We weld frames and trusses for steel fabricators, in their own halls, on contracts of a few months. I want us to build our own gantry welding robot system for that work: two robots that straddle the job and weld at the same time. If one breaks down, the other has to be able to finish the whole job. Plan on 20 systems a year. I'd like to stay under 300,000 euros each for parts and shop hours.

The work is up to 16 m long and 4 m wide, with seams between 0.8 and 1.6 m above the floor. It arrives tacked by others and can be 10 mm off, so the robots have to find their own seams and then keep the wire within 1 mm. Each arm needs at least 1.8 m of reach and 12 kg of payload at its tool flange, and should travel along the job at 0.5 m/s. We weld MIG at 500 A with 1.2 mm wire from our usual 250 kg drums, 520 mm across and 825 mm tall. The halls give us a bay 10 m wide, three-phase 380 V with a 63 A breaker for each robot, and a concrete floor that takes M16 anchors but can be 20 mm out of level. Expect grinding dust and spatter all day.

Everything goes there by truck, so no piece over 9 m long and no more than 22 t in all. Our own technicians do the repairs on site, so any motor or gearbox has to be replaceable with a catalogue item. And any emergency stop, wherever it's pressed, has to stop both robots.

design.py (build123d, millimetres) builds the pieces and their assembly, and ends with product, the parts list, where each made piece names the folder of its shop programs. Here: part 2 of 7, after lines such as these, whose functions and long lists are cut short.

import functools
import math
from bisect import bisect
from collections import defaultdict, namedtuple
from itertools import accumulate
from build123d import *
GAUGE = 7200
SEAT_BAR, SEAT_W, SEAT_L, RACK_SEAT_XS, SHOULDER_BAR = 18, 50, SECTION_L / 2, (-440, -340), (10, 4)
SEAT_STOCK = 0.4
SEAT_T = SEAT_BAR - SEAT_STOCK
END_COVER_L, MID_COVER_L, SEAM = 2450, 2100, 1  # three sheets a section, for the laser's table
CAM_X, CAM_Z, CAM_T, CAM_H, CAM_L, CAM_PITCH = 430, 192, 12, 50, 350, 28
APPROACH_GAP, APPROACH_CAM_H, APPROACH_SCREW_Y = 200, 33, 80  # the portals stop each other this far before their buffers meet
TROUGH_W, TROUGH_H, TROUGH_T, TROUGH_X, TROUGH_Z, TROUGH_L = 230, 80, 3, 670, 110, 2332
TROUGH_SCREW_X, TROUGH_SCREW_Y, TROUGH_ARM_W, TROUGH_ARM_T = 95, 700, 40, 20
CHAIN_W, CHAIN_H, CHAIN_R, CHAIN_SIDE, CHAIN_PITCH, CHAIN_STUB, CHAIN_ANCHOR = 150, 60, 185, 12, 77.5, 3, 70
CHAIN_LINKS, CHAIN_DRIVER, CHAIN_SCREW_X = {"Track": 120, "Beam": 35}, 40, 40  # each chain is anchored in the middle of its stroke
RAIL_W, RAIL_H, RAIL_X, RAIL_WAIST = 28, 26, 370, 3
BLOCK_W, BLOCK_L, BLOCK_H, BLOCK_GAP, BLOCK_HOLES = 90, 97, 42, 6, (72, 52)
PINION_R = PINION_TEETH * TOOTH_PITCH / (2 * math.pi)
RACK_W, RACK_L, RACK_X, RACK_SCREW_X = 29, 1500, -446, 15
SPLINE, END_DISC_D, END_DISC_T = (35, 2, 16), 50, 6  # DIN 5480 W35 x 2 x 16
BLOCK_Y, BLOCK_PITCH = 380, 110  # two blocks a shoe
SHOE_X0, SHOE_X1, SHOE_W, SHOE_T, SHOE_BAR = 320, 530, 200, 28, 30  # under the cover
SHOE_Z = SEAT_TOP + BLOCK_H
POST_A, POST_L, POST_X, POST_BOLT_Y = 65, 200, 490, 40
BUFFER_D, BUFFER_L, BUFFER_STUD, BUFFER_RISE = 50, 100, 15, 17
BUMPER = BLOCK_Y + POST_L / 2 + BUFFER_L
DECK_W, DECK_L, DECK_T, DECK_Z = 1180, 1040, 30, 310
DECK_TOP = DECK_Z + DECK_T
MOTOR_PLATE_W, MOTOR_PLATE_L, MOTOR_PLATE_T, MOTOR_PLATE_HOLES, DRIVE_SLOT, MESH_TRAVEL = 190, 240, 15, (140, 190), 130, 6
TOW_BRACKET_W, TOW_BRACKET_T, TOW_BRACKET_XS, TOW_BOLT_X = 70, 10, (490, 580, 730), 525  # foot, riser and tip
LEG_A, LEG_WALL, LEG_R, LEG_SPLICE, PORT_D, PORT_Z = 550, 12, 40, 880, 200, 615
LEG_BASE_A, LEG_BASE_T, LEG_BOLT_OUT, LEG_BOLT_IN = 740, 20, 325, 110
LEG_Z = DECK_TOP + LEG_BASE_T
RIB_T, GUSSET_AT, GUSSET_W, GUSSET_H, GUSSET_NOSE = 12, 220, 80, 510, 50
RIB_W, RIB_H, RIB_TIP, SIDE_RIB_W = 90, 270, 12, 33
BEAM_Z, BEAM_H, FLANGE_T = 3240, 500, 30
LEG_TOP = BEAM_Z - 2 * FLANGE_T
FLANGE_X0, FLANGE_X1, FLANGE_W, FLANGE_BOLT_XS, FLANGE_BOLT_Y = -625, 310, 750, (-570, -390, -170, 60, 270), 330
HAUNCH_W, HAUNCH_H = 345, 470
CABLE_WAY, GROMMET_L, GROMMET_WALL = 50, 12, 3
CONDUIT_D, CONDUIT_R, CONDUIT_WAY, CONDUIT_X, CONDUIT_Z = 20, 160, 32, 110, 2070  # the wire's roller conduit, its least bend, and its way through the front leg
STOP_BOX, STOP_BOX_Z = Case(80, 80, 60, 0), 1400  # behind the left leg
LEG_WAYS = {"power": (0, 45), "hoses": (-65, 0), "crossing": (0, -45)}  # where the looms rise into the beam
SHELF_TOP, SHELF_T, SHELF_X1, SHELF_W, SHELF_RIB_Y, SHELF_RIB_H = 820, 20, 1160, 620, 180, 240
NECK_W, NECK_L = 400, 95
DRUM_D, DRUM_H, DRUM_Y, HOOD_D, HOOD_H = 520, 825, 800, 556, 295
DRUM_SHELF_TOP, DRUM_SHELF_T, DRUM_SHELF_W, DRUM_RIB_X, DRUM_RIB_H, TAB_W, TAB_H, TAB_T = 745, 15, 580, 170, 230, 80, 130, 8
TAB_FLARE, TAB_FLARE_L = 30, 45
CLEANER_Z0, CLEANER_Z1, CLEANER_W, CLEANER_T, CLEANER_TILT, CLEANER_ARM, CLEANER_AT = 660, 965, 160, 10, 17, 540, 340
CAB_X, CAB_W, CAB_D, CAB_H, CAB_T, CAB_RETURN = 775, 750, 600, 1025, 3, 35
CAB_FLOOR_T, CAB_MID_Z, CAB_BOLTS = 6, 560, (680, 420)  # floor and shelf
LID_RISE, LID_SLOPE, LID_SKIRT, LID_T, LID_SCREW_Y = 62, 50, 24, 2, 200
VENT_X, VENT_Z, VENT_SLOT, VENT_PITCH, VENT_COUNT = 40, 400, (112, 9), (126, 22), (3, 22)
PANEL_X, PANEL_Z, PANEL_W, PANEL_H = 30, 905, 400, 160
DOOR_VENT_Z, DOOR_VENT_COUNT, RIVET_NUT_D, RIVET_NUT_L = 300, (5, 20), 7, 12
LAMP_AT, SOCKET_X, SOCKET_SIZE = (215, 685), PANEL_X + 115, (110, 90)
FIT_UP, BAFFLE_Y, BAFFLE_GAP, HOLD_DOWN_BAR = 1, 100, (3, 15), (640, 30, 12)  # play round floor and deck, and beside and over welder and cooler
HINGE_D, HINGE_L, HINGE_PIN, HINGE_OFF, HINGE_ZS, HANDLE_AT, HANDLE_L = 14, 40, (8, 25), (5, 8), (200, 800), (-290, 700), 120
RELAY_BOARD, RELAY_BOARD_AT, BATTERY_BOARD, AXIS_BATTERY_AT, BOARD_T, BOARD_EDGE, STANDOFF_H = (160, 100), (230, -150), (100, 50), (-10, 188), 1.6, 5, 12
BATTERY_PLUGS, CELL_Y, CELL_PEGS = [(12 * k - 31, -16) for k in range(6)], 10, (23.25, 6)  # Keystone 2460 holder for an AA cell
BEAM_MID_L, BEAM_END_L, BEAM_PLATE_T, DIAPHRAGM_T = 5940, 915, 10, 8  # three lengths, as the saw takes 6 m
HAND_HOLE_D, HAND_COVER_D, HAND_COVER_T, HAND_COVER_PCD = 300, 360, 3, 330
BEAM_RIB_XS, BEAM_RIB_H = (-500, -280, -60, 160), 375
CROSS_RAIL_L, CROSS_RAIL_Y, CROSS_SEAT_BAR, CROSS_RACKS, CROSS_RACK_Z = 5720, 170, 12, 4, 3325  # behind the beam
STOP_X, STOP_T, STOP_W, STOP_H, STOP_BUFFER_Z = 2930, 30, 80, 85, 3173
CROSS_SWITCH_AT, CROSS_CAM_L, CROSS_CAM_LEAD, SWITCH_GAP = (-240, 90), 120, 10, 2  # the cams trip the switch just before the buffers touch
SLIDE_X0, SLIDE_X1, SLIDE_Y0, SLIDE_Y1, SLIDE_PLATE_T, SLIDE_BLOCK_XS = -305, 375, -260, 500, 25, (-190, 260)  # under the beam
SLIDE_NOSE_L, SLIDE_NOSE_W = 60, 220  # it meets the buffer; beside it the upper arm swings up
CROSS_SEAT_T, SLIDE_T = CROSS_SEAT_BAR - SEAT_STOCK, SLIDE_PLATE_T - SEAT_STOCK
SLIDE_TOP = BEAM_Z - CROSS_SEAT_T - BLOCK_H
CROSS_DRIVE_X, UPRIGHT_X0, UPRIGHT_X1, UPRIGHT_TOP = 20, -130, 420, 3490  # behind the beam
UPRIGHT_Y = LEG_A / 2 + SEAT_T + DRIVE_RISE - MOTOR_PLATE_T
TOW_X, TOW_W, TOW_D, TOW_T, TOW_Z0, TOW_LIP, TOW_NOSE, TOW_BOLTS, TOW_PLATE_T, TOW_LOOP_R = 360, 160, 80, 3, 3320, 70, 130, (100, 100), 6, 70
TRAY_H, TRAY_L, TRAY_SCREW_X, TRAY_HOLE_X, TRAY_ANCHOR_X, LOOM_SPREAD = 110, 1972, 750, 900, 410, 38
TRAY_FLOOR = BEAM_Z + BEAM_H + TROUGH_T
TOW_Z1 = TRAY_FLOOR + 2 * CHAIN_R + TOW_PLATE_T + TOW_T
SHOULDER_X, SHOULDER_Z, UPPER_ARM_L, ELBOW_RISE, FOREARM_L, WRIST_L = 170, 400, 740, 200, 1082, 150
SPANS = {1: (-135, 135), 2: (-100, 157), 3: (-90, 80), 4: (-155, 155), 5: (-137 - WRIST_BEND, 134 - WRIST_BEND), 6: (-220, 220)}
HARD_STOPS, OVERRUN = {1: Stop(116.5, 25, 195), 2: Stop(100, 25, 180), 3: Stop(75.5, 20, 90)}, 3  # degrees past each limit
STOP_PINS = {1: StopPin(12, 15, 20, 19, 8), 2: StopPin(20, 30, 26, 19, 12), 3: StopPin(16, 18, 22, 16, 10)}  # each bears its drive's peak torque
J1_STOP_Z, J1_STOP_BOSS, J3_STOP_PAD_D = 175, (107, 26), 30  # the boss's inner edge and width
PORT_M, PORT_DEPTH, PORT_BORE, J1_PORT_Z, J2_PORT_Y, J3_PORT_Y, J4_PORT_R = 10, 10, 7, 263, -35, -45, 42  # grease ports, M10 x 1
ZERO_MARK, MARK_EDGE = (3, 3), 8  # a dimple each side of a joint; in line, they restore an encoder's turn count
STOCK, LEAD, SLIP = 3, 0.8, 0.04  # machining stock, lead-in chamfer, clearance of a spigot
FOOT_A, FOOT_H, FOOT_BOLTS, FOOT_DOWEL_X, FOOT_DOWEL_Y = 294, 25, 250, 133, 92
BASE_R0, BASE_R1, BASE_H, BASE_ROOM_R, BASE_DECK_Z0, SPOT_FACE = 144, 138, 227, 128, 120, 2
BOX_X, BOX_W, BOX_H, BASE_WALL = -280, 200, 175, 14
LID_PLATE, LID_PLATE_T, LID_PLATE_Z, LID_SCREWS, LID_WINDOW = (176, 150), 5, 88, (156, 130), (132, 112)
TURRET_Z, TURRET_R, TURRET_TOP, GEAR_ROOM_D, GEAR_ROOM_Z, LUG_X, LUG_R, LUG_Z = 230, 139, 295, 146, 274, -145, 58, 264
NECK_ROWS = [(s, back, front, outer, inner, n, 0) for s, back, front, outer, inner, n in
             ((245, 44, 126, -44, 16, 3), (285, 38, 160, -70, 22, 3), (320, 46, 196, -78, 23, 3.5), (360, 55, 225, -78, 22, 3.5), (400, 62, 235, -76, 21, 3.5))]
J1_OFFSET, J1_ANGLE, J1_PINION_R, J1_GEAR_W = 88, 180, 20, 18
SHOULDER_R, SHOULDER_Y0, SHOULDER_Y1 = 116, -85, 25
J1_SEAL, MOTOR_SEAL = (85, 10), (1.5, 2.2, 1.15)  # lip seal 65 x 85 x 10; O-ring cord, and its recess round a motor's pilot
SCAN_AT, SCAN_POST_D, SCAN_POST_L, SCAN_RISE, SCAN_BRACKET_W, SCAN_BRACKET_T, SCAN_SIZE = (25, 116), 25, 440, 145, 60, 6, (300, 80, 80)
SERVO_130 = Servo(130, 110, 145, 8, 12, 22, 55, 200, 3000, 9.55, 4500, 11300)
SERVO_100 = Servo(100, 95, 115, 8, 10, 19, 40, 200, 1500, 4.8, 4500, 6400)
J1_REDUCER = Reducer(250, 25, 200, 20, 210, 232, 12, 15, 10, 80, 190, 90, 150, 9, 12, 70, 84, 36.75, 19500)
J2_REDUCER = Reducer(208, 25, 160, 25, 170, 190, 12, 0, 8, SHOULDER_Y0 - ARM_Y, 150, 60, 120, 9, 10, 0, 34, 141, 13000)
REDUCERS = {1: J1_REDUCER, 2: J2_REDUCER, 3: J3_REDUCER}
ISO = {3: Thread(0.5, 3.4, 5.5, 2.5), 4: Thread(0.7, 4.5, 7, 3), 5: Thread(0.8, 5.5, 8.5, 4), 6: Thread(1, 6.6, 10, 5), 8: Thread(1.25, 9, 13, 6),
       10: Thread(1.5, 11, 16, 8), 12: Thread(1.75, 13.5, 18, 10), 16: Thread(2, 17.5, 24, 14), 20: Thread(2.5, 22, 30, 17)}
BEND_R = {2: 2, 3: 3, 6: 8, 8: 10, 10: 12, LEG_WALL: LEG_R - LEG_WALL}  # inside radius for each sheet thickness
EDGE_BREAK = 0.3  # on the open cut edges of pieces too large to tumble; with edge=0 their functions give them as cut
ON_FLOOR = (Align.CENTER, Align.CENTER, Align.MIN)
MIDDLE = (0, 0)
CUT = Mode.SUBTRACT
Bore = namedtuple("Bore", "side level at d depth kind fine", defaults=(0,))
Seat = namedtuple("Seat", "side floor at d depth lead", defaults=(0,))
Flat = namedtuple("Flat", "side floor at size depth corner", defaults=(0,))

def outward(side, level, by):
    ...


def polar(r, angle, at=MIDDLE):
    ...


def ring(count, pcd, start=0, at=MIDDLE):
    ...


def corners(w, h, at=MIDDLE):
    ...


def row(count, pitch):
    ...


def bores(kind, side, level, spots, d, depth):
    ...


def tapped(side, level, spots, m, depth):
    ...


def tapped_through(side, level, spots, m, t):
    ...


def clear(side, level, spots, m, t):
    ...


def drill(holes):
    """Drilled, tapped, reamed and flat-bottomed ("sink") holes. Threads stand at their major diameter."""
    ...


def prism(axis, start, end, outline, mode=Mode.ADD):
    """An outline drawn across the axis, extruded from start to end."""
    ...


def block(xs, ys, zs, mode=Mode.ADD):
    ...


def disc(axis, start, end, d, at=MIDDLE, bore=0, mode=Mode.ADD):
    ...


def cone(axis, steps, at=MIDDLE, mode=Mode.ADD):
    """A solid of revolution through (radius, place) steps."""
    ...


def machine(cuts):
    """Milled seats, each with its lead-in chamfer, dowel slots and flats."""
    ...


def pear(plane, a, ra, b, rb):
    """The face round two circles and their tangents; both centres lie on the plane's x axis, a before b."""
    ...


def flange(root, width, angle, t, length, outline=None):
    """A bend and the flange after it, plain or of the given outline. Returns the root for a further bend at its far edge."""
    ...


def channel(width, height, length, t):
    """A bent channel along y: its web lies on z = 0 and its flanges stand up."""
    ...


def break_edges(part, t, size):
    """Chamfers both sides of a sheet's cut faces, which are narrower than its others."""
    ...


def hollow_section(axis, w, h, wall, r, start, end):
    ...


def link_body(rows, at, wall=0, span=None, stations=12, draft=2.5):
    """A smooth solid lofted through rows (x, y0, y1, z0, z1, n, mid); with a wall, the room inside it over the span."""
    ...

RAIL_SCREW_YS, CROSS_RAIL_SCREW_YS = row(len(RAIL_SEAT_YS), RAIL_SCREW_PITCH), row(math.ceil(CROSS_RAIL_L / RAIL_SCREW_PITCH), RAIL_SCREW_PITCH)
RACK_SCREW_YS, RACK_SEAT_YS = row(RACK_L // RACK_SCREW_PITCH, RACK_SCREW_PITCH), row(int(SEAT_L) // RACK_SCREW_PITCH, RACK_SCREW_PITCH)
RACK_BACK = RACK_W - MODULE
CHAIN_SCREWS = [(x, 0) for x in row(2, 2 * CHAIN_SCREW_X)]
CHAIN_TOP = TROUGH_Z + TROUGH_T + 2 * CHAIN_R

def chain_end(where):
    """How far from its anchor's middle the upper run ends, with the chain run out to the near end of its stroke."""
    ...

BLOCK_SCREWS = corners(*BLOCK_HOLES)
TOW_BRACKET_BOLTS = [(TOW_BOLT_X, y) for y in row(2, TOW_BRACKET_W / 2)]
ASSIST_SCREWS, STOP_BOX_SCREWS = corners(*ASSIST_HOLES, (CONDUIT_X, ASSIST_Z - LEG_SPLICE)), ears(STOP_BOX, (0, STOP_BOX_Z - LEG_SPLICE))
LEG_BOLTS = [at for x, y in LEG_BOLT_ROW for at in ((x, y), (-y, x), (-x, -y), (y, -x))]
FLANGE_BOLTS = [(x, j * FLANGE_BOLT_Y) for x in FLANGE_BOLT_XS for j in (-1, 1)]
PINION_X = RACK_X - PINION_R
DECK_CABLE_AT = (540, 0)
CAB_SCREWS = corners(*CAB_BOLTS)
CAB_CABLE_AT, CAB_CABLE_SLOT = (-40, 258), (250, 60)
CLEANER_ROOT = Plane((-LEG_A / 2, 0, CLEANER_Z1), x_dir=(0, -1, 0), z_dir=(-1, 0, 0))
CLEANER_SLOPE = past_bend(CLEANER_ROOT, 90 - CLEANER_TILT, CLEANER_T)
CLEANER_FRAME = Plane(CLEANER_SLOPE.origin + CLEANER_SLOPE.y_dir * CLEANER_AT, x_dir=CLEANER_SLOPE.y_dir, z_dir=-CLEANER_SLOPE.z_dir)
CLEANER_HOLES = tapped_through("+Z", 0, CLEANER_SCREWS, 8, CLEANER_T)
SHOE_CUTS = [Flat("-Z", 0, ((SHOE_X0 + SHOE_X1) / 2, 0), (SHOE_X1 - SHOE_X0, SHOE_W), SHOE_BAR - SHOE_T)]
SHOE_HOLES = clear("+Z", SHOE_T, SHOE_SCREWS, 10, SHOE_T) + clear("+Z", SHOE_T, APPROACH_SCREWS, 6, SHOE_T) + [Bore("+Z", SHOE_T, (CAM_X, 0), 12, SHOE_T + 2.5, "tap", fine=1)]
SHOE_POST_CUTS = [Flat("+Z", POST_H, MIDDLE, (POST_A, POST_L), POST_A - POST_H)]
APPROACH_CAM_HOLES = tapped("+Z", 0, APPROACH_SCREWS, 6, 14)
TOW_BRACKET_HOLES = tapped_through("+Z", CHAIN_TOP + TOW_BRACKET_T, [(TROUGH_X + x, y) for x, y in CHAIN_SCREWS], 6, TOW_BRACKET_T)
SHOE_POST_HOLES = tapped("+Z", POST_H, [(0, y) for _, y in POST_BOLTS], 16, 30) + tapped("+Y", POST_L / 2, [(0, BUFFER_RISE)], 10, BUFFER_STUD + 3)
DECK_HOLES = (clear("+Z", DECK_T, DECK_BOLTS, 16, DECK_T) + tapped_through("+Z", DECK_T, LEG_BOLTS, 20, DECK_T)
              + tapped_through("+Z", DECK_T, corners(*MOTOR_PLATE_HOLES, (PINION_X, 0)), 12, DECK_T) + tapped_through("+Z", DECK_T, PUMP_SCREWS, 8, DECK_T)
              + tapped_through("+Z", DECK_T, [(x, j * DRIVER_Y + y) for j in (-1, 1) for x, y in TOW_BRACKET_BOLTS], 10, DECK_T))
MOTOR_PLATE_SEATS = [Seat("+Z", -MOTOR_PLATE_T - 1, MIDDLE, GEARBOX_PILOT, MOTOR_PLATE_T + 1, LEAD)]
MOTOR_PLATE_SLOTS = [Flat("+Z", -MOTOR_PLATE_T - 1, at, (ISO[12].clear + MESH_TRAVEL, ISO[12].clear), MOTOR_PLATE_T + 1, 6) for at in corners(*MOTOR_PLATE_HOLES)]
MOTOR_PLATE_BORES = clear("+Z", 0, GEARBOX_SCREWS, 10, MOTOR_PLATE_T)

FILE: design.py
LEG_BASE_HOLES = clear("+Z", LEG_BASE_T, LEG_BOLTS, 20, LEG_BASE_T)
LEG_TUBE_HOLES = tapped_through("+Y", LEG_A / 2, STOP_BOX_SCREWS, 5, LEG_WALL) + bores("drill", "+Y", LEG_A / 2, [(0, STOP_BOX_Z - LEG_SPLICE)], 16, LEG_WALL + 1)
FEEDER_LEG_TUBE_HOLES = tapped_through("+Y", LEG_A / 2, ASSIST_SCREWS, 8, LEG_WALL)
CONDUIT_LEG_TUBE_HOLES = FEEDER_LEG_TUBE_HOLES + [Bore(side, outward(side, 0, LEG_A / 2), (CONDUIT_X, CONDUIT_Z - LEG_SPLICE), CONDUIT_WAY, LEG_WALL + 1, "drill") for side in ("-Y", "+Y")]
LEG_FLANGE_HOLES = tapped_through("+Z", FLANGE_T, FLANGE_BOLTS, 20, FLANGE_T)
BEAM_FLANGE_HOLES = clear("+Z", FLANGE_T, FLANGE_BOLTS, 20, FLANGE_T)
CABINET_SHELF_HOLES = tapped_through("+Z", SHELF_T, [(CAB_X + x, y) for x, y in CAB_SCREWS], 8, SHELF_T)


def make_shoe():
    """Sits on two guide blocks and reaches out under the cover's lip. Its sole and its post's top are milled after welding."""
    with BuildPart() as part:
        block((SHOE_X0, SHOE_X1), (-SHOE_W / 2, SHOE_W / 2), (SHOE_T - SHOE_BAR, SHOE_T))
        machine(SHOE_CUTS)
        drill(SHOE_HOLES)
    return part.part


def make_shoe_post():
    with BuildPart() as part:
        Box(POST_A, POST_L, POST_A, align=ON_FLOOR)
        machine(SHOE_POST_CUTS)
        drill(SHOE_POST_HOLES)
    return part.part


def approach_cam_blank():
    heel, tip, top = SHOE_W / 2, 2 * (BUMPER - BLOCK_Y) + APPROACH_GAP, CAM_Z + CAM_H / 2 - SHOE_Z
    with BuildPart() as part:
        prism("X", CAM_X - CAM_T / 2, CAM_X + CAM_T / 2, [(-heel, -APPROACH_CAM_H), (tip, -APPROACH_CAM_H), (tip, top), (heel + 10, top), (heel, 0), (-heel, 0)])
    return part.part


def make_approach_cam():
    """Hangs under a shoe and reaches under the other portal's switch"""
    with BuildPart() as part:
        add(approach_cam_blank())
        break_edges(part, CAM_T, EDGE_BREAK)
        drill(APPROACH_CAM_HOLES)
    return part.part


def make_tow_bracket():
    """Stands on a right deck and tows the track's chain"""
    (heel, riser, tip), t = TOW_BRACKET_XS, TOW_BRACKET_T
    corner = t + BEND_R[t]
    with BuildPart() as part:
        block((heel, riser - corner), (-TOW_BRACKET_W / 2, TOW_BRACKET_W / 2), (DECK_TOP, DECK_TOP + t))
        root = Plane((riser - corner, 0, DECK_TOP), x_dir=(0, -1, 0), z_dir=(0, 0, 1))
        flange(flange(root, TOW_BRACKET_W, 90, t, CHAIN_TOP - DECK_TOP - corner - BEND_R[t]), TOW_BRACKET_W, -90, t, tip - riser - BEND_R[t])
        drill(clear("-Z", DECK_TOP, TOW_BRACKET_BOLTS, 10, t) + TOW_BRACKET_HOLES)
    return part.part


def make_deck(edge=EDGE_BREAK):
    """Turned over, it serves the other track."""
    with BuildPart() as part:
        with BuildSketch():
            RectangleRounded(DECK_W, DECK_L, 20)
            with Locations((PINION_X - DECK_W / 4, 0)):
                SlotCenterToCenter(DECK_W / 2, DRIVE_SLOT, mode=CUT)
            with Locations(DECK_CABLE_AT):
                Circle(CABLE_WAY / 2, mode=CUT)
        extrude(amount=DECK_T)
        break_edges(part, DECK_T, edge)
        drill(DECK_HOLES)
    return part.part


def make_motor_plate():
    """Its slots set the pinion's backlash."""
    with BuildPart() as part:
        with BuildSketch():
            RectangleRounded(MOTOR_PLATE_W, MOTOR_PLATE_L, 10)
        extrude(amount=-MOTOR_PLATE_T)
        machine(MOTOR_PLATE_SEATS + MOTOR_PLATE_SLOTS)
        drill(MOTOR_PLATE_BORES)
    return part.part


def make_end_disc():
    with BuildPart() as part:
        disc("Z", 0, END_DISC_T, END_DISC_D, bore=ISO[10].clear)
    return part.part


def make_leg_base(edge=EDGE_BREAK):
    with BuildPart() as part:
        with BuildSketch():
            RectangleRounded(LEG_BASE_A, LEG_BASE_A, 15)
        extrude(amount=LEG_BASE_T)
        break_edges(part, LEG_BASE_T, edge)
        drill(LEG_BASE_HOLES)
    return part.part


def make_leg_shell(edge=EDGE_BREAK):
    """Half of the leg's foot with its cable port. Bent from plate, since no machine here cuts the port in the tube"""
    with BuildPart() as part:
        channel(LEG_A, LEG_A / 2, LEG_SPLICE - LEG_Z, LEG_WALL)
        disc("Z", 0, LEG_WALL, PORT_D, (0, PORT_Z - (LEG_SPLICE + LEG_Z) / 2), mode=CUT)
        break_edges(part, LEG_WALL, edge)
    return part.part


def leg_tube(holes):
    with BuildPart() as part:
        hollow_section("Z", LEG_A, LEG_A, LEG_WALL, LEG_R, 0, LEG_TOP - LEG_SPLICE)
        drill(holes)
    return part.part


def make_leg_tube():
    """A left leg's, with a stop button behind it."""
    return leg_tube(LEG_TUBE_HOLES)


def make_feeder_leg_tube():
    """The rear right leg's, with the push feeder behind it."""
    return leg_tube(FEEDER_LEG_TUBE_HOLES)


def make_conduit_leg_tube():
    """The front right leg's: the wire passes through it from the drum to the push feeder."""
    return leg_tube(CONDUIT_LEG_TUBE_HOLES)


def rib(outline, edge):
    """A plate that stands on x = 0 against a wall."""
    with BuildPart() as part:
        prism("Y", -RIB_T / 2, RIB_T / 2, outline)
        break_edges(part, RIB_T, edge)
    return part.part


def taper(width, height, tip=RIB_TIP):
    return [(0, 0), (width, 0), (width, math.copysign(RIB_TIP, height)), (tip, height), (0, height)]


def make_foot_gusset(edge=EDGE_BREAK):
    return rib([(0, 0), (GUSSET_W, 0), (GUSSET_W, GUSSET_H - GUSSET_NOSE), (GUSSET_W - GUSSET_NOSE, GUSSET_H), (0, GUSSET_H)], edge)


def make_leg_rib(edge=EDGE_BREAK):
    return rib(taper(RIB_W, -RIB_H), edge)


def make_side_rib(edge=EDGE_BREAK):
    return rib(taper(SIDE_RIB_W, -RIB_H), edge)


def make_beam_rib(edge=EDGE_BREAK):
    return rib(taper(RIB_W, BEAM_RIB_H), edge)


HAUNCH_D = LEG_A - 2 * LEG_R  # as wide as the leg's flat
HAUNCH_PLATE_L = round(math.hypot(HAUNCH_W, HAUNCH_H)) - 35


def make_haunch_cheek(edge=EDGE_BREAK):
    return rib([(0, 0), (HAUNCH_W, 0), (0, -HAUNCH_H)], edge)


def make_haunch_plate(edge=EDGE_BREAK):
    with BuildPart() as part:
        Box(HAUNCH_PLATE_L, HAUNCH_D - 2 * RIB_T, RIB_T, align=ON_FLOOR)
        break_edges(part, RIB_T, edge)
    return part.part


def joint_flange(holes, edge):
    with BuildPart() as part:
        with BuildSketch():
            with Locations(((FLANGE_X0 + FLANGE_X1) / 2, 0)):
                RectangleRounded(FLANGE_X1 - FLANGE_X0, FLANGE_W, 10)
            Circle(PORT_D / 2, mode=CUT)
        extrude(amount=FLANGE_T)
        break_edges(part, FLANGE_T, edge)
        drill(holes)
    return part.part


def make_leg_flange(edge=EDGE_BREAK):
    return joint_flange(LEG_FLANGE_HOLES, edge)


def make_beam_flange(edge=EDGE_BREAK):
    return joint_flange(BEAM_FLANGE_HOLES, edge)


def shelf_outline(end, width):
    """A neck passes between the foot gussets."""
    half = [(LEG_A / 2, NECK_W / 2), (LEG_A / 2 + NECK_L, NECK_W / 2), (LEG_A / 2 + NECK_L, width / 2), (end, width / 2)]
    return half + [(x, -y) for x, y in reversed(half)]


def make_cabinet_shelf(edge=EDGE_BREAK):
    with BuildPart() as part:
        prism("Z", 0, SHELF_T, shelf_outline(SHELF_X1, SHELF_W))
        with BuildSketch(Plane((CAB_X + CAB_CABLE_AT[0], CAB_CABLE_AT[1], 0))):
            SlotOverall(*CAB_CABLE_SLOT)
        extrude(amount=SHELF_T, mode=CUT)
        break_edges(part, SHELF_T, edge)
        drill(CABINET_SHELF_HOLES)
    return part.part


def make_cabinet_rib(edge=EDGE_BREAK):
    length = SHELF_X1 - LEG_A / 2 - 80
    return rib([(0, 0), (length, 0), (length, -50), (0, -SHELF_RIB_H)], edge)


def make_drum_shelf(edge=EDGE_BREAK):
    with BuildPart() as part:
        prism("Z", 0, DRUM_SHELF_T, shelf_outline(DRUM_Y + DRUM_SHELF_W / 2, DRUM_SHELF_W))
        break_edges(part, DRUM_SHELF_T, edge)
    return part.part


def make_drum_rib(edge=EDGE_BREAK):
    return rib(taper(DRUM_Y - 100, -DRUM_RIB_H), edge)


def make_drum_tab():
    """Its flared top leads the drum in."""
    with BuildPart() as part:
        block((0, TAB_T), (-TAB_W / 2, TAB_W / 2), (0, TAB_H))
        flange(Plane((0, 0, TAB_H), x_dir=(0, 1, 0), z_dir=(1, 0, 0)), TAB_W, TAB_FLARE, TAB_T, TAB_FLARE_L)
    return part.part


def make_cleaner_bracket(edge=EDGE_BREAK):
    with BuildPart() as part:
        block((-LEG_A / 2 - CLEANER_T, -LEG_A / 2), (-CLEANER_W / 2, CLEANER_W / 2), (CLEANER_Z0, CLEANER_Z1))
        flange(CLEANER_ROOT, CLEANER_W, 90 - CLEANER_TILT, CLEANER_T, CLEANER_ARM)
        break_edges(part, CLEANER_T, edge)
        with Locations(CLEANER_FRAME):
            drill(CLEANER_HOLES)
    return part.part


def make_cleaner_strut(edge=EDGE_BREAK):
    x = -LEG_A / 2 - CLEANER_T
    under = [CLEANER_SLOPE.from_local_coords((0, s, CLEANER_T)) for s in (210, 260)]
    with BuildPart() as part:
        prism("Y", -RIB_T / 2, RIB_T / 2, [(x, CLEANER_Z0 + 50), (x, CLEANER_Z0 + 105), *((p.X, p.Z) for p in under)])
        break_edges(part, RIB_T, edge)
    return part.part


# ================================================================ Beam and cross slide
TRAY_XS = row(3, TRAY_L + SEAM)
TRAY_SCREWS = corners(2 * TRAY_SCREW_X, 2 * TROUGH_SCREW_X)
TRAY_WAYS = [(TRAY_HOLE_X, y) for y in row(2, 2 * LOOM_SPREAD)]
TRAY_ANCHOR_SCREWS = [(TRAY_ANCHOR_X, y) for y, _ in CHAIN_SCREWS]
ROOF_WAYS = [(TRAY_XS[-1] + x, y) for x, y in TRAY_WAYS]  # within reach of the hand hole
SLIDE_ENDS = (BUFFER_L - STOP_X - SLIDE_X0, STOP_X - BUFFER_L - SLIDE_X1)
DRIVER_X = TRAY_ANCHOR_X - chain_end("Beam") - SLIDE_ENDS[0] + CHAIN_DRIVER / 2
TOW_WAYS = [(TOW_X + x, TRAY_FLOOR + 2 * CHAIN_R - CHAIN_H / 2 - 2 * TOW_LOOP_R) for x in row(2, 2 * LOOM_SPREAD)]
HAND_COVER_SCREWS = ring(6, HAND_COVER_PCD)
SWITCH_L = SHOE_T + 1
ARM_BOLTS = corners(FOOT_BOLTS, FOOT_BOLTS)
ARM_DOWELS = [(FOOT_DOWEL_X, FOOT_DOWEL_Y), (FOOT_DOWEL_X, -FOOT_DOWEL_Y)]
SLIDE_BLOCK_SCREWS = [(x + a, j * CROSS_RAIL_Y + b) for x in SLIDE_BLOCK_XS for j in (-1, 1) for b, a in BLOCK_SCREWS]
CROSS_PINION_Z = CROSS_RACK_Z + PINION_R
TOW_SCREWS = corners(*TOW_BOLTS, (TOW_X, TOW_Z0 + 80))

BEAM_TUBE_HOLES = (tapped_through("+Z", BEAM_H / 2, [(c + x, y) for c in TRAY_XS for x, y in TRAY_SCREWS] + TRAY_ANCHOR_SCREWS, 6, LEG_WALL)
                   + bores("drill", "+Z", BEAM_H / 2, ROOF_WAYS, CABLE_WAY, LEG_WALL + 1))
BEAM_END_HOLES = bores("drill", "-Z", -BEAM_H / 2, LEG_WAYS.values(), CABLE_WAY, LEG_WALL + 1)
BEAM_END_PLATE_HOLES = tapped_through("+X", BEAM_PLATE_T, HAND_COVER_SCREWS, 6, BEAM_PLATE_T)
CROSS_RAIL_SEAT_CUTS = [Flat("+Z", CROSS_SEAT_T, ((SEAT_W - RAIL_W) / 2, 0), (SEAT_W, CROSS_RAIL_L), SEAT_STOCK)]
CROSS_RACK_SEAT_CUTS = [Flat("+Z", 0, (RACK_BACK - SEAT_W / 2, 0), (SEAT_W, BEAM_MID_L), SEAT_STOCK)]
SLIDE_PLATE_CUTS = [Flat("+Z", SLIDE_T, ((SLIDE_X0 + SLIDE_X1) / 2, y), (SLIDE_X1 - SLIDE_X0, BLOCK_W + 10), SEAT_STOCK) for y in row(2, 2 * CROSS_RAIL_Y)]
CROSS_RAIL_SEAT_HOLES = tapped_through("+Z", CROSS_SEAT_T, [(0, y) for y in CROSS_RAIL_SCREW_YS], 8, CROSS_SEAT_T)
CROSS_RACK_SEAT_HOLES = tapped_through("+Z", 0, [(RACK_SCREW_X, c + y) for c in row(CROSS_RACKS, RACK_L) for y in RACK_SCREW_YS], 8, SEAT_T)
STOP_BLOCK_HOLES = tapped_through("-X", 0, [(0, STOP_BUFFER_Z - BEAM_Z)], 10, STOP_T)
SLIDE_PLATE_HOLES = (clear("-Z", 0, SLIDE_BLOCK_SCREWS, 10, SLIDE_T) + tapped_through("-Z", 0, ARM_BOLTS, 16, SLIDE_PLATE_T)
                     + bores("ream", "-Z", 0, [(-x, y) for x, y in ARM_DOWELS], 10, SLIDE_PLATE_T + 2) + [Bore("-Z", 0, CROSS_SWITCH_AT, 12, SLIDE_PLATE_T + 2.5, "tap", fine=1)])
TOW_PLATE_HOLES = tapped_through("+Z", TOW_PLATE_T, [(DRIVER_X, y) for y, _ in CHAIN_SCREWS], 6, TOW_PLATE_T)
UPRIGHT_HOLES = tapped_through("+Y", 0, corners(*reversed(MOTOR_PLATE_HOLES), (CROSS_DRIVE_X, CROSS_PINION_Z)), 12, DECK_T) + tapped_through("+Y", 0, TOW_SCREWS, 8, DECK_T)


def make_beam_tube():
    with BuildPart() as part:
        hollow_section("X", LEG_A, BEAM_H, LEG_WALL, LEG_R, -BEAM_MID_L / 2, BEAM_MID_L / 2)
        drill(BEAM_TUBE_HOLES)
    return part.part


def make_beam_end():
    """Its origin lies over the middle of the leg."""
    with BuildPart() as part:
        hollow_section("X", LEG_A, BEAM_H, LEG_WALL, LEG_R, (BEAM_MID_L - GAUGE) / 2 + DIAPHRAGM_T, (BEAM_MID_L - GAUGE) / 2 + BEAM_END_L)
        drill(BEAM_END_HOLES)
    return part.part


def make_beam_end_plate(edge=EDGE_BREAK):
    """The looms are drawn in through its hand hole."""
    with BuildPart() as part:
        block((0, BEAM_PLATE_T), (-LEG_A / 2, LEG_A / 2), (-BEAM_H / 2, BEAM_H / 2))
        disc("X", 0, BEAM_PLATE_T, HAND_HOLE_D, mode=CUT)
        break_edges(part, BEAM_PLATE_T, edge)
        drill(BEAM_END_PLATE_HOLES)
    return part.part


def make_hand_hole_cover(edge=EDGE_BREAK):
    with BuildPart() as part:
        disc("Z", 0, HAND_COVER_T, HAND_COVER_D)
        break_edges(part, HAND_COVER_T, edge)
        drill(clear("-Z", 0, HAND_COVER_SCREWS, 6, HAND_COVER_T))
    return part.part


def make_diaphragm():
    """Lies between the tubes at each splice, so that their tolerances don't matter, and stiffens the beam"""
    with BuildPart() as part:
        with BuildSketch(Plane.YZ):
            RectangleRounded(LEG_A, BEAM_H, LEG_R)
            Circle(HAND_HOLE_D / 2, mode=CUT)
        extrude(amount=DIAPHRAGM_T)
    return part.part


def make_cross_rail_seat():
    with BuildPart() as part:
        Box(SEAT_W, CROSS_RAIL_L, CROSS_SEAT_BAR, align=ON_FLOOR)
        machine(CROSS_RAIL_SEAT_CUTS)
        drill(CROSS_RAIL_SEAT_HOLES)
    return part.part


def make_cross_rack_seat():
    with BuildPart() as part:
        block((0, SEAT_W), (-BEAM_MID_L / 2, BEAM_MID_L / 2), (-SEAT_T, SEAT_STOCK))
        machine(CROSS_RACK_SEAT_CUTS)
        drill(CROSS_RACK_SEAT_HOLES)
    return part.part


def make_stop_block():
    with BuildPart() as part:
        block((0, STOP_T), (-STOP_W / 2, STOP_W / 2), (-STOP_H, 0))
        drill(STOP_BLOCK_HOLES)
    return part.part


def make_cross_cam():
    """Hangs under the beam at each end of the stroke"""
    with BuildPart() as part:
        block((0, CROSS_CAM_L), (-CAM_T / 2, CAM_T / 2), (SLIDE_TOP - SLIDE_T + SWITCH_L + SWITCH_GAP - BEAM_Z, 0))
    return part.part


def slide_plate_blank():
    with BuildPart() as part:
        block((SLIDE_X0 + SLIDE_NOSE_L, SLIDE_X1), (SLIDE_Y0, SLIDE_Y1), (0, SLIDE_PLATE_T))
        block((SLIDE_X0, SLIDE_X0 + SLIDE_NOSE_L), (-SLIDE_NOSE_W / 2, SLIDE_NOSE_W / 2), (0, SLIDE_PLATE_T))
    return part.part


def make_slide_plate():
    """The cross carriage; the arm's foot is bolted and dowelled under it."""
    with BuildPart() as part:
        add(slide_plate_blank())
        break_edges(part, SLIDE_PLATE_T, EDGE_BREAK)
        machine(SLIDE_PLATE_CUTS)
        drill(SLIDE_PLATE_HOLES)
    return part.part


def make_upright(edge=EDGE_BREAK):
    """Carries the cross drive and the tow post behind the beam"""
    with BuildPart() as part:
        block((UPRIGHT_X0, UPRIGHT_X1), (-DECK_T, 0), (SLIDE_TOP + SEAT_STOCK, UPRIGHT_TOP))
        disc("Y", -DECK_T, 0, DRIVE_SLOT, (CROSS_DRIVE_X, CROSS_PINION_Z), mode=CUT)
        block((CROSS_DRIVE_X - DRIVE_SLOT / 2, CROSS_DRIVE_X + DRIVE_SLOT / 2), (-DECK_T, 0), (CROSS_PINION_Z, UPRIGHT_TOP), CUT)
        break_edges(part, DECK_T, edge)
        drill(UPRIGHT_HOLES)
    return part.part


def make_tow_post(edge=EDGE_BREAK):
    """Its y runs down from the middle of its length."""
    middle = (TOW_Z0 + TOW_Z1) / 2
    with BuildPart() as part:
        channel(TOW_W, TOW_D, TOW_Z1 - TOW_Z0, TOW_T)
        break_edges(part, TOW_T, edge)
        drill(clear("-Z", 0, [(x - TOW_X, middle - z) for x, z in TOW_SCREWS], 8, TOW_T))
        drill(bores("drill", "-Z", 0, [(x - TOW_X, middle - z) for x, z in TOW_WAYS], CABLE_WAY, TOW_T + 1))
    return part.part


def make_tow_arm(edge=EDGE_BREAK):
    with BuildPart() as part:
        channel(TOW_W, TOW_LIP, UPRIGHT_Y - TOW_NOSE, TOW_T)
        break_edges(part, TOW_T, edge)
    return part.part


def make_tow_plate(edge=EDGE_BREAK):
    """Reaches from under the tow arm over the chain, and carries its driver"""
    root, lap, near, far = TOW_X + TOW_W / 2 - 10, TOW_NOSE + 100, DRIVER_X - CHAIN_DRIVER / 2, DRIVER_X + CHAIN_DRIVER / 2
    with BuildPart() as part:
        prism("Z", 0, TOW_PLATE_T, [(TOW_X, lap), (TOW_X, TOW_NOSE), (near, CHAIN_W / 2 + 5), (near, -CHAIN_W / 2), (far, -CHAIN_W / 2), (far, TOW_NOSE - 5), (root, TOW_NOSE - 5), (root, lap)])
        break_edges(part, TOW_PLATE_T, edge)
        drill(TOW_PLATE_HOLES)
    return part.part


def make_tray(edge=EDGE_BREAK):
    with BuildPart() as part:
        channel(TROUGH_W, TRAY_H, TRAY_L, TROUGH_T)
        break_edges(part, TROUGH_T, edge)
        drill(clear("-Z", 0, [(y, x) for x, y in TRAY_SCREWS + TRAY_ANCHOR_SCREWS], 6, TROUGH_T))
        drill(bores("drill", "-Z", 0, [(y, x) for x, y in TRAY_WAYS], CABLE_WAY, TROUGH_T + 1))
    return part.part


# ================================================================ Cabinet
# What stands inside: width, depth, height, place, and the level of its floor
Unit = namedtuple("Unit", "w d h at z")
CAB_MID_TOP = CAB_MID_Z + CAB_FLOOR_T
WELDER, COOLER = Unit(300, 450, 480, (160, -30), CAB_FLOOR_T), Unit(240, 420, 400, (-190, -45), CAB_FLOOR_T)
ARM_DRIVE, CONTROLLER = Unit(260, 220, 250, (-190, -150), CAB_MID_TOP), Unit(70, 180, 200, (20, -140), CAB_MID_TOP)
AXIS_DRIVES = [Unit(70, 180, 200, (x, 105), CAB_MID_TOP) for x in (-290, -205, -120)]
SUPPLY, CONTACTOR = Unit(60, 130, 125, (90, 130), CAB_MID_TOP), Unit(180, 130, 140, (225, 130), CAB_MID_TOP)
SAFETY_RELAY = Unit(45, 120, 100, (-10, 64), CAB_MID_TOP)
UNIT_FOOT, UNIT_FOOT_T = 24, 3
FAN_A, FAN_D, FAN_T, FAN_HOLES, FAN_AT = 204, 172, 55, 170, (-140, 780)  # on the far side wall
STOP_BUTTON_AT, STOP_BUTTON_D = (0, 900), 22.5
SWITCH_X, SWITCH_A, SWITCH_D = PANEL_X - 130, 110, 22.5
PANEL_SCREWS = corners(PANEL_W - 20, PANEL_H - 20, (PANEL_X, PANEL_Z))
DOOR_SCREWS, HANDLE_SCREWS = [(CAB_RETURN - CAB_W / 2 - 12, z) for z in (60, 500, 940)], [(HANDLE_AT[0], HANDLE_AT[1] + z) for z in row(2, HANDLE_L)]
FAN_SCREWS = corners(FAN_HOLES, FAN_HOLES, FAN_AT)
LID_SCREW_Z = CAB_H - LID_SKIRT / 2 - 2

LID_SCREWS_YZ = [(y, LID_SCREW_Z) for y in (-LID_SCREW_Y, LID_SCREW_Y)]


def unit_screws(*units):
    return [(u.at[0], u.at[1] + j * (u.d + UNIT_FOOT) / 2) for u in units for j in (-1, 1)]


def rear_screws(*units):
    """Welder and cooler slide under the hold-down bar, and are screwed at the door."""
    return [(u.at[0] + x, u.at[1] + (u.d + UNIT_FOOT) / 2) for u in units for x in row(2, u.w - 60)]


def board_screws(size, at=MIDDLE):
    return corners(size[0] - 2 * BOARD_EDGE, size[1] - 2 * BOARD_EDGE, at)


EARTH_STUDS = {"deck": ("+Z", CAB_MID_TOP, (330, -20)), "door": ("-Y", CAB_D / 2, (250, 700)), "panel": ("+Y", -CAB_D / 2, (PANEL_X + 40, PANEL_Z)),
               "lid": ("-Z", CAB_H + LID_RISE, (200, 0)), "shelf": ("-Z", -SHELF_T, (200, 240))}
EARTH_FOOT, EARTH_L = 2, 14
RIVET_NUT_HOLES = [hole for side, level, spots in (("-Y", -CAB_D / 2, PANEL_SCREWS), ("+Y", CAB_D / 2, DOOR_SCREWS), ("-X", -CAB_W / 2, LID_SCREWS_YZ), ("+X", CAB_W / 2, LID_SCREWS_YZ + FAN_SCREWS))
                   for hole in bores("drill", side, level, spots, RIVET_NUT_D, CAB_T + 1)]
CABINET_FLOOR_HOLES = tapped_through("+Z", CAB_FLOOR_T, rear_screws(WELDER, COOLER), 6, CAB_FLOOR_T)
CABINET_DECK_HOLES = (tapped_through("+Z", CAB_FLOOR_T, unit_screws(ARM_DRIVE, CONTROLLER, SUPPLY, CONTACTOR, SAFETY_RELAY, *AXIS_DRIVES), 5, CAB_FLOOR_T)
                      + tapped_through("+Z", CAB_FLOOR_T, board_screws(RELAY_BOARD, RELAY_BOARD_AT) + board_screws(BATTERY_BOARD, AXIS_BATTERY_AT), 3, CAB_FLOOR_T))


def vents(y, at, count, edge):
    """A field of slots with broken rims, in the wall that starts at y."""
    steps = [(0, edge), (edge, 0), (CAB_T - edge, 0), (CAB_T, edge)] if edge else [(0, 0), (CAB_T, 0)]
    rims = []
    for depth, wider in steps:
        with BuildSketch(Plane.XZ.offset(-depth)) as rim:
            SlotOverall(*(size + 2 * wider for size in VENT_SLOT))
        rims.append(rim.sketch.face())
    opening = loft(rims, ruled=True, mode=Mode.PRIVATE)
    with Locations(*((at[0] + x, y, at[1] + z) for x in row(count[0], VENT_PITCH[0]) for z in row(count[1], VENT_PITCH[1]))):
        add(opening, mode=CUT)


def make_cabinet_shell(edge=EDGE_BREAK):
    """Front and both sides in one sheet; the returns take the door."""
    corner = CAB_T + BEND_R[CAB_T]
    with BuildPart() as part:
        with BuildSketch(Plane.XZ.offset(CAB_D / 2)):
            with Locations((0, CAB_H / 2)):
                Rectangle(CAB_W - 2 * corner, CAB_H)
            with Locations((PANEL_X, PANEL_Z)):
                RectangleRounded(PANEL_W - 44, PANEL_H - 44, 6, mode=CUT)
            with Locations(LAMP_AT):
                Circle(SWITCH_D / 2, mode=CUT)
        extrude(amount=-CAB_T)
        for side in (-1, 1):
            root = Plane((side * (CAB_W / 2 - corner), -CAB_D / 2, CAB_H / 2), x_dir=(0, 0, side), z_dir=(0, 1, 0))
            flange(flange(root, CAB_H, 90, CAB_T, CAB_D - 2 * corner), CAB_H, 90, CAB_T, CAB_RETURN - corner)
        break_edges(part, CAB_T, edge)
        disc("X", CAB_W / 2 - CAB_T, CAB_W / 2, STOP_BUTTON_D, STOP_BUTTON_AT, mode=CUT)
        disc("X", CAB_W / 2 - CAB_T, CAB_W / 2, FAN_D + 4, FAN_AT, mode=CUT)
        drill(RIVET_NUT_HOLES)
        vents(-CAB_D / 2, (VENT_X, VENT_Z), VENT_COUNT, edge)
    return part.part


def cabinet_plate(holes):
    """It lies against the front wall; the weld bridges its play at the sides."""
    with BuildPart() as part:
        with BuildSketch():
            with Locations((0, -FIT_UP / 2)):
                RectangleRounded(CAB_W - 2 * (CAB_T + FIT_UP), CAB_D - 2 * CAB_T - FIT_UP, 6)
            with Locations(CAB_CABLE_AT):
                SlotOverall(*CAB_CABLE_SLOT, mode=CUT)
        extrude(amount=CAB_FLOOR_T)
        drill(holes)
    return part.part


def make_cabinet_floor():
    return cabinet_plate(CABINET_FLOOR_HOLES + clear("+Z", CAB_FLOOR_T, CAB_SCREWS, 8, CAB_FLOOR_T))


def make_cabinet_deck():
    return cabinet_plate(CABINET_DECK_HOLES)


def make_baffle():
    """Closes round welder and cooler, so that they draw at the front and can't breathe their own exhaust"""
    half = CAB_W / 2 - CAB_T - FIT_UP
    with BuildPart() as part:
        block((-half, half), (BAFFLE_Y, BAFFLE_Y + CAB_T), (CAB_FLOOR_T, CAB_MID_Z))
        for u in (WELDER, COOLER):
            block([u.at[0] + x for x in row(2, u.w + 2 * BAFFLE_GAP[0])], (BAFFLE_Y, BAFFLE_Y + CAB_T), (0, u.z + u.h + BAFFLE_GAP[1]), CUT)
    return part.part


def make_hold_down_bar():
    with BuildPart() as part:
        Box(*HOLD_DOWN_BAR, align=(Align.CENTER, Align.MIN, Align.MIN))
    return part.part


def make_cabinet_door(edge=EDGE_BREAK):
    """Hinged at the back, and screwed shut. The drives' air leaves above, the welder's and the cooler's below"""
    height = CAB_H - LID_SKIRT - 8
    with BuildPart() as part:
        with BuildSketch(Plane.XZ):
            with Locations((0, height / 2 + 2)):
                RectangleRounded(CAB_W - 12, height, 5)
        extrude(amount=-CAB_T)
        break_edges(part, CAB_T, edge)
        drill(clear("+Y", CAB_T, DOOR_SCREWS + HANDLE_SCREWS, 5, CAB_T))
        vents(0, (0, PANEL_Z), (VENT_COUNT[0], 4), edge)
        vents(0, (0, DOOR_VENT_Z), DOOR_VENT_COUNT, edge)
    return part.part


def make_cabinet_panel(edge=EDGE_BREAK):
    with BuildPart() as part:
        with BuildSketch(Plane.XZ):
            with Locations((PANEL_X, PANEL_Z)):
                RectangleRounded(PANEL_W, PANEL_H, 5)
            with Locations((SWITCH_X, PANEL_Z), (SOCKET_X, PANEL_Z)):
                Circle(SWITCH_D / 2, mode=CUT)
        extrude(amount=CAB_T)
        break_edges(part, CAB_T, edge)
        drill(clear("-Y", -CAB_T, PANEL_SCREWS, 5, CAB_T))
    return part.part


def make_cabinet_lid(edge=EDGE_BREAK):
    """A hipped roof: four slopes, each with a skirt that laps the shell."""
    slope, r = math.radians(LID_SLOPE), BEND_R[LID_T]
    length = (LID_RISE - r * (1 - math.cos(slope)) - r * math.cos(slope)) / math.sin(slope)
    run = r + length * math.cos(slope)
    spread = run - r - SEAM
    with BuildPart() as part:
        with Locations((0, 0, CAB_H + LID_RISE)):
            Box(CAB_W - 2 * run, CAB_D - 2 * run, LID_T, align=ON_FLOOR)
        for angle, (across, along) in zip((0, 90, 180, 270), 2 * [(CAB_D, CAB_W), (CAB_W, CAB_D)]):
            root = Plane((*polar(across / 2 - run, angle + 90), CAB_H + LID_RISE), x_dir=(*polar(1, angle), 0), z_dir=(0, 0, 1))
            top = along / 2 - run
            eave = flange(root, 2 * top, -LID_SLOPE, LID_T, length, [(-top, 0), (top, 0), (top + spread, length), (-top - spread, length)])
            flange(eave, 2 * (top + spread), LID_SLOPE - 90, LID_T, LID_SKIRT)
        if edge:
            chamfer(part.edges().group_by(Axis.Z)[0].filter_by(lambda e: e.length > LID_SKIRT), edge)
        for side, level in (("-X", -CAB_W / 2 - LID_T), ("+X", CAB_W / 2 + LID_T)):
            drill(clear(side, level, LID_SCREWS_YZ, 5, LID_T))
    return part.part


def board(size, pegs=()):
    with BuildPart() as part:
        with BuildSketch():
            Rectangle(*size)
            with Locations(*board_screws(size)):
                Circle(1.6, mode=CUT)
            for at in pegs:
                with Locations(at):
                    Circle(1.3, mode=CUT)
        extrude(amount=BOARD_T)
    return part.part


def make_relay_board():
    """A fuse for each 24 V branch, and the grease pumps' relay"""
    return board(RELAY_BOARD)


def make_battery_board():
    """Keeps absolute encoders alive: one the arm's six, one the three of the rack drives"""
    return board(BATTERY_BOARD, [(k * CELL_PEGS[0], CELL_Y - k * CELL_PEGS[1]) for k in (-1, 1)])


# ================================================================ Arm castings: a skin, the rooms that the cores leave, then the machining
def case_screws(reducer, at=MIDDLE):
    return ring(reducer.count, reducer.pcd, reducer.first, at)


def output_screws(reducer, at=MIDDLE):
    return ring(reducer.out_count, reducer.out_pcd, 0, at)


def servo_screws(servo, at=MIDDLE, turned=0):
    return ring(4, servo.pcd, 45 + turned, at)


def drafted_ends(axis, start, end, reach):
    """Trims a casting to start and end along the axis, with stock that tapers away from the parting at y = 0."""
    low, high = STOCK - 1, STOCK + 2
    outline = [(start - low, -reach), (start - high, 0), (start - low, reach), (end + low, reach), (end + high, 0), (end + low, -reach)]
    prism("Z", -1000, 1000, outline, Mode.INTERSECT) if axis == "X" else prism("X", -1000, 1000, [(y, z) for z, y in outline], Mode.INTERSECT)


def motor_seat(side, face, at, servo, depth):
    """The recess for the O-ring, and the pilot under it."""
    _, width, sunk = MOTOR_SEAL
    return Seat(side, face - sunk, at, servo.pilot + 2 * width, sunk), Seat(side, face - depth, at, servo.pilot, depth - sunk, 0.4)


def grease_port(side, level, at, depth):
    return [Bore(side, level, at, PORT_M, PORT_DEPTH, "tap", fine=1), Bore(side, level, at, PORT_BORE, depth, "drill")]


def zero_mark(side, level, at):
    return bores("drill", side, level, [at], *ZERO_MARK)


def stop_pin_angle(n):
    """It lies opposite its segment when the joint is in the middle of its range. The J2 pin turns with the joint; at J1 and J3 the segment does. The J1 reducer hangs face down."""
    return HARD_STOPS[n].middle * (-1 if n == 1 else 1) + 180 + sum(SPANS[n]) / 2 * (1 if n == 2 else -1)


def stop_pin_at(n, at=MIDDLE):
    return polar(HARD_STOPS[n].pin_r, stop_pin_angle(n), at)


def stop_pin_hole(n, side, level, at=MIDDLE):
    pin = STOP_PINS[n]
    return tapped(side, level, [stop_pin_at(n, at)], pin.m, math.ceil(pin.thread + 1.5 * ISO[pin.m].pitch))


def stop_half_angle(n):
    return 180 - (SPANS[n][1] - SPANS[n][0]) / 2 - OVERRUN - math.degrees(math.asin(STOP_PINS[n].d / 2 / HARD_STOPS[n].pin_r))


def stop_screws(n):
    """Those of the case's screws that also hold the segment."""
    r = REDUCERS[n]
    return [at for k, at in enumerate(case_screws(r)) if abs(math.remainder(r.first + 360 * k / r.count - HARD_STOPS[n].middle, 360)) < stop_half_angle(n)]


def stop_segment(n):
    """Lies on the reducer's flange. The padded pin meets its ends if the joint overruns"""
    r, stop, half = REDUCERS[n], HARD_STOPS[n], stop_half_angle(n)
    with BuildPart() as part:
        with BuildSketch(Plane.XZ.rotated((0, 0, stop.middle - half))) as section:
            with Locations((r.body / 2 + 1, 0)):
                Rectangle((r.d - r.body) / 2 - 1, stop.t, align=(Align.MIN, Align.MIN))
        revolve(section.sketch, Axis.Z, 2 * half)
        drill(stop_holes(n))
    return part.part


def stop_holes(n):
    return clear("+Z", HARD_STOPS[n].t, stop_screws(n), REDUCERS[n].screw, HARD_STOPS[n].t)


def make_j1_stop():
    return stop_segment(1)


def make_j2_stop():
    return stop_segment(2)


def make_j3_stop():
    return stop_segment(3)


def gate_flat(parting, r):
    """Where the runner met a hub of that radius."""
    return Flat("+Y", parting - 1, (0, -r - 3), (60, 14), 26)


def both_ways(outline, up, down, draft):
    extrude(outline, up, taper=draft)
    extrude(outline, -down, taper=draft)


# The frames of lofted links: their rows run up or forward, and their widest line lies on the mould's parting.
UPWARD, FORWARD = (Plane((0, 0, 0), x_dir=way, z_dir=(0, 1, 0)) for way in ((0, 0, 1), (1, 0, 0)))
J1_SEAT_Z = TURRET_Z - J1_REDUCER.height
BOSS_L, J1_RIM = 5, (84, 2)  # the J1 liner's rim lies between the reducer's boss and the floor of its pilot
BASE_CUTS = [Flat("-Z", 0, ((BOX_X + FOOT_A / 2) / 2, 0), (FOOT_A / 2 - BOX_X + 16, FOOT_A + 4), STOCK),
             Seat("+Z", BASE_H, MIDDLE, 2 * BASE_R1 + 8, STOCK),
             Seat("+Z", J1_SEAT_Z, MIDDLE, J1_REDUCER.out + 16, STOCK),
             Seat("+Z", J1_SEAT_Z - BOSS_L - J1_RIM[1], MIDDLE, J1_REDUCER.boss, BOSS_L + J1_RIM[1], LEAD),
             Seat("+Z", J1_STOP_Z, stop_pin_at(1), STOP_PINS[1].d + 2, SPOT_FACE + 1),
             Flat("-X", BOX_X, (0, BOX_H / 2), (BOX_W + 10, BOX_H + 10), 2 * STOCK),
             Flat("-X", BOX_X + BASE_WALL + 6, (0, LID_PLATE_Z), LID_WINDOW, BASE_WALL + 6, 12)]
BASE_LID_SCREWS = corners(*LID_SCREWS, (0, LID_PLATE_Z))
BASE_HOLES = (clear("-Z", 0, ARM_BOLTS, 16, FOOT_H) + bores("ream", "-Z", 0, ARM_DOWELS, 10, FOOT_H + 2)
              + bores("sink", "-Z", BASE_DECK_Z0 - 1, output_screws(J1_REDUCER), 20, SPOT_FACE + 1)
              + bores("sink", "+Z", FOOT_H + 1, ARM_BOLTS, 28, SPOT_FACE + 1) + clear("+Z", J1_SEAT_Z, output_screws(J1_REDUCER), 12, J1_SEAT_Z - BASE_DECK_Z0)
              + tapped("-X", BOX_X, BASE_LID_SCREWS, 5, 10))
BASE_JIG_HOLES = stop_pin_hole(1, "+Z", J1_STOP_Z) + zero_mark("+X", TURRET_R, (0, BASE_H - MARK_EDGE))


@functools.cache
def base_skin():
    with BuildPart() as box:
        with BuildSketch(Plane(((BOX_X - 2 * STOCK - 90) / 2, 0, -STOCK))):
            RectangleRounded(2 * STOCK - BOX_X - 90, BOX_W, 14)
        extrude(amount=BOX_H + STOCK, taper=1.2)
        fillet(box.edges().group_by(Axis.Z)[-1], 6)
    with BuildPart() as part:
        with BuildSketch(Plane.XY.offset(-STOCK)):
            RectangleRounded(FOOT_A, FOOT_A, 12)
        extrude(amount=FOOT_H + STOCK, taper=2)
        cone("Z", [(BASE_R0, 0), (BASE_R0, FOOT_H), (BASE_R1, BASE_H + STOCK)])
        add(box.part)
    return part.part


@functools.cache
def base_rooms():
    """One core: the room under the deck with the connector box, and the room for the reducer above it."""
    r, boss, hollow = BASE_ROOM_R, J1_REDUCER.out / 2 + 3, J1_REDUCER.bore / 2
    with BuildPart() as part:
        cone("Z", [(r - 2, -35), (r + 2, -STOCK), (r, BASE_DECK_Z0 - 6), (r - 6, BASE_DECK_Z0), (hollow, BASE_DECK_Z0), (hollow, J1_SEAT_Z + STOCK), (boss, J1_SEAT_Z + STOCK),
                   (boss + 6, J1_SEAT_Z - 6), (r - 6, J1_SEAT_Z - 6), (r, J1_SEAT_Z), (r + 1, BASE_H + STOCK), (r - 3, BASE_H + 35)])
        with Locations(Rot(0, 0, stop_pin_angle(1))):
            block((J1_STOP_BOSS[0], r + 5), (-J1_STOP_BOSS[1] / 2, J1_STOP_BOSS[1] / 2), (J1_SEAT_Z - 6, J1_STOP_Z + SPOT_FACE), CUT)
        for x0, x1, width, height in ((BOX_X + BASE_WALL, -BASE_R0 - 8, BOX_W - 2 * BASE_WALL, BOX_H - BASE_WALL), (-BASE_R0 - 30, -90, BOX_W / 2, BASE_DECK_Z0 - 16)):
            with BuildSketch(Plane(((x0 + x1) / 2, 0, -STOCK))) as room:
                RectangleRounded(x1 - x0, width, 12)
            both_ways(room.sketch, height + STOCK, 25 + width / 20, 1.5)
    return [part.part]


def casting(skin, rooms, cuts, holes):
    with BuildPart() as part:
        add(skin)
        for room in rooms:
            add(room, mode=CUT)
        machine(cuts)
        drill(holes)
    return part.part


def make_arm_base():
    return casting(base_skin(), base_rooms(), BASE_CUTS, BASE_HOLES + BASE_JIG_HOLES)


J1_MOTOR_AT, J2_AT = polar(J1_OFFSET, J1_ANGLE), (SHOULDER_X, SHOULDER_Z)
J1_GEAR_Z = TURRET_Z + J1_REDUCER.spigot_l + 3
PILOT_L, RING_WALL = 3, 26
TURRET_CUTS = [Seat("-Z", TURRET_Z, MIDDLE, 2 * TURRET_R + 6, 2 * STOCK),
               Seat("-Z", TURRET_Z + J1_REDUCER.spigot_l + 0.5, MIDDLE, J1_REDUCER.spigot, J1_REDUCER.spigot_l + 0.5, LEAD),
               Seat("-Z", GEAR_ROOM_Z + J1_SEAL[1], MIDDLE, J1_SEAL[0], J1_SEAL[1], LEAD),
               Seat("+Z", TURRET_TOP, J1_MOTOR_AT, 146, 8),
               *motor_seat("+Z", TURRET_TOP, J1_MOTOR_AT, SERVO_100, PILOT_L + 2),
               Seat("+Z", J1_GEAR_Z - 3, J1_MOTOR_AT, 2 * J1_PINION_R + 8, TURRET_TOP - J1_GEAR_Z),
               Seat("+Z", TURRET_TOP, SCAN_AT, SCAN_POST_D + 7, 8),
               Seat("-Y", SHOULDER_Y0, J2_AT, 2 * SHOULDER_R - 2, STOCK),
               Seat("-Y", SHOULDER_Y0 + J2_REDUCER.spigot_l + 0.5, J2_AT, J2_REDUCER.spigot, J2_REDUCER.spigot_l + 0.5, LEAD),
               Seat("+Y", SHOULDER_Y1, J2_AT, SERVO_130.frame + 58, STOCK),
               *motor_seat("+Y", SHOULDER_Y1, J2_AT, SERVO_130, RING_WALL)]
TURRET_HOLES = (tapped("-Z", TURRET_Z, case_screws(J1_REDUCER), 10, 18) + tapped("+Z", TURRET_TOP, servo_screws(SERVO_100, J1_MOTOR_AT, J1_ANGLE), 8, 13)
                + tapped("+Z", TURRET_TOP, [SCAN_AT], 12, 18) + tapped("-Y", SHOULDER_Y0, case_screws(J2_REDUCER, J2_AT), 8, 18)
                + tapped("+Y", SHOULDER_Y1, servo_screws(SERVO_130, J2_AT), 8, 16))
J1_INLET, J1_OUTLET = (grease_port(side, outward(side, 0, TURRET_R), (0, J1_PORT_Z), TURRET_R - GEAR_ROOM_D / 2 + 1) for side in ("+Y", "-Y"))
J2_INLET = grease_port("+X", SHOULDER_X + SHOULDER_R, (J2_PORT_Y, SHOULDER_Z), SHOULDER_R - J2_REDUCER.spigot / 2 + 2 * STOCK)
TURRET_JIG_HOLES = (J1_INLET + J1_OUTLET + J2_INLET + zero_mark("+X", TURRET_R, (0, TURRET_Z + MARK_EDGE))
                    + zero_mark("+X", SHOULDER_X + SHOULDER_R - 2, (SHOULDER_Y0 + MARK_EDGE, SHOULDER_Z)))


@functools.cache
def turret_skin():
    """A disc with a tail under the J1 motor, and a neck that sweeps up into the J2 ring."""
    with BuildPart() as tail:
        extrude(pear(Plane.XY.offset(LUG_Z - 10), LUG_X, LUG_R, 0, TURRET_R - 9), TURRET_TOP - LUG_Z + 22)
        drafted_ends("Z", LUG_Z, TURRET_TOP + 1, TURRET_R + 2)
    with BuildPart() as part:
        disc("Z", TURRET_Z - 10, TURRET_TOP + 12, 2 * TURRET_R)
        drafted_ends("Z", TURRET_Z, TURRET_TOP + 1, TURRET_R + 2)
        add(tail.part)
        cone("Y", [(SHOULDER_R - 2.5, SHOULDER_Y0 - STOCK), (SHOULDER_R, 0), (SHOULDER_R - 1.5, SHOULDER_Y1 + STOCK)], J2_AT)
        add(link_body(NECK_ROWS, UPWARD, stations=8))
    return part.part
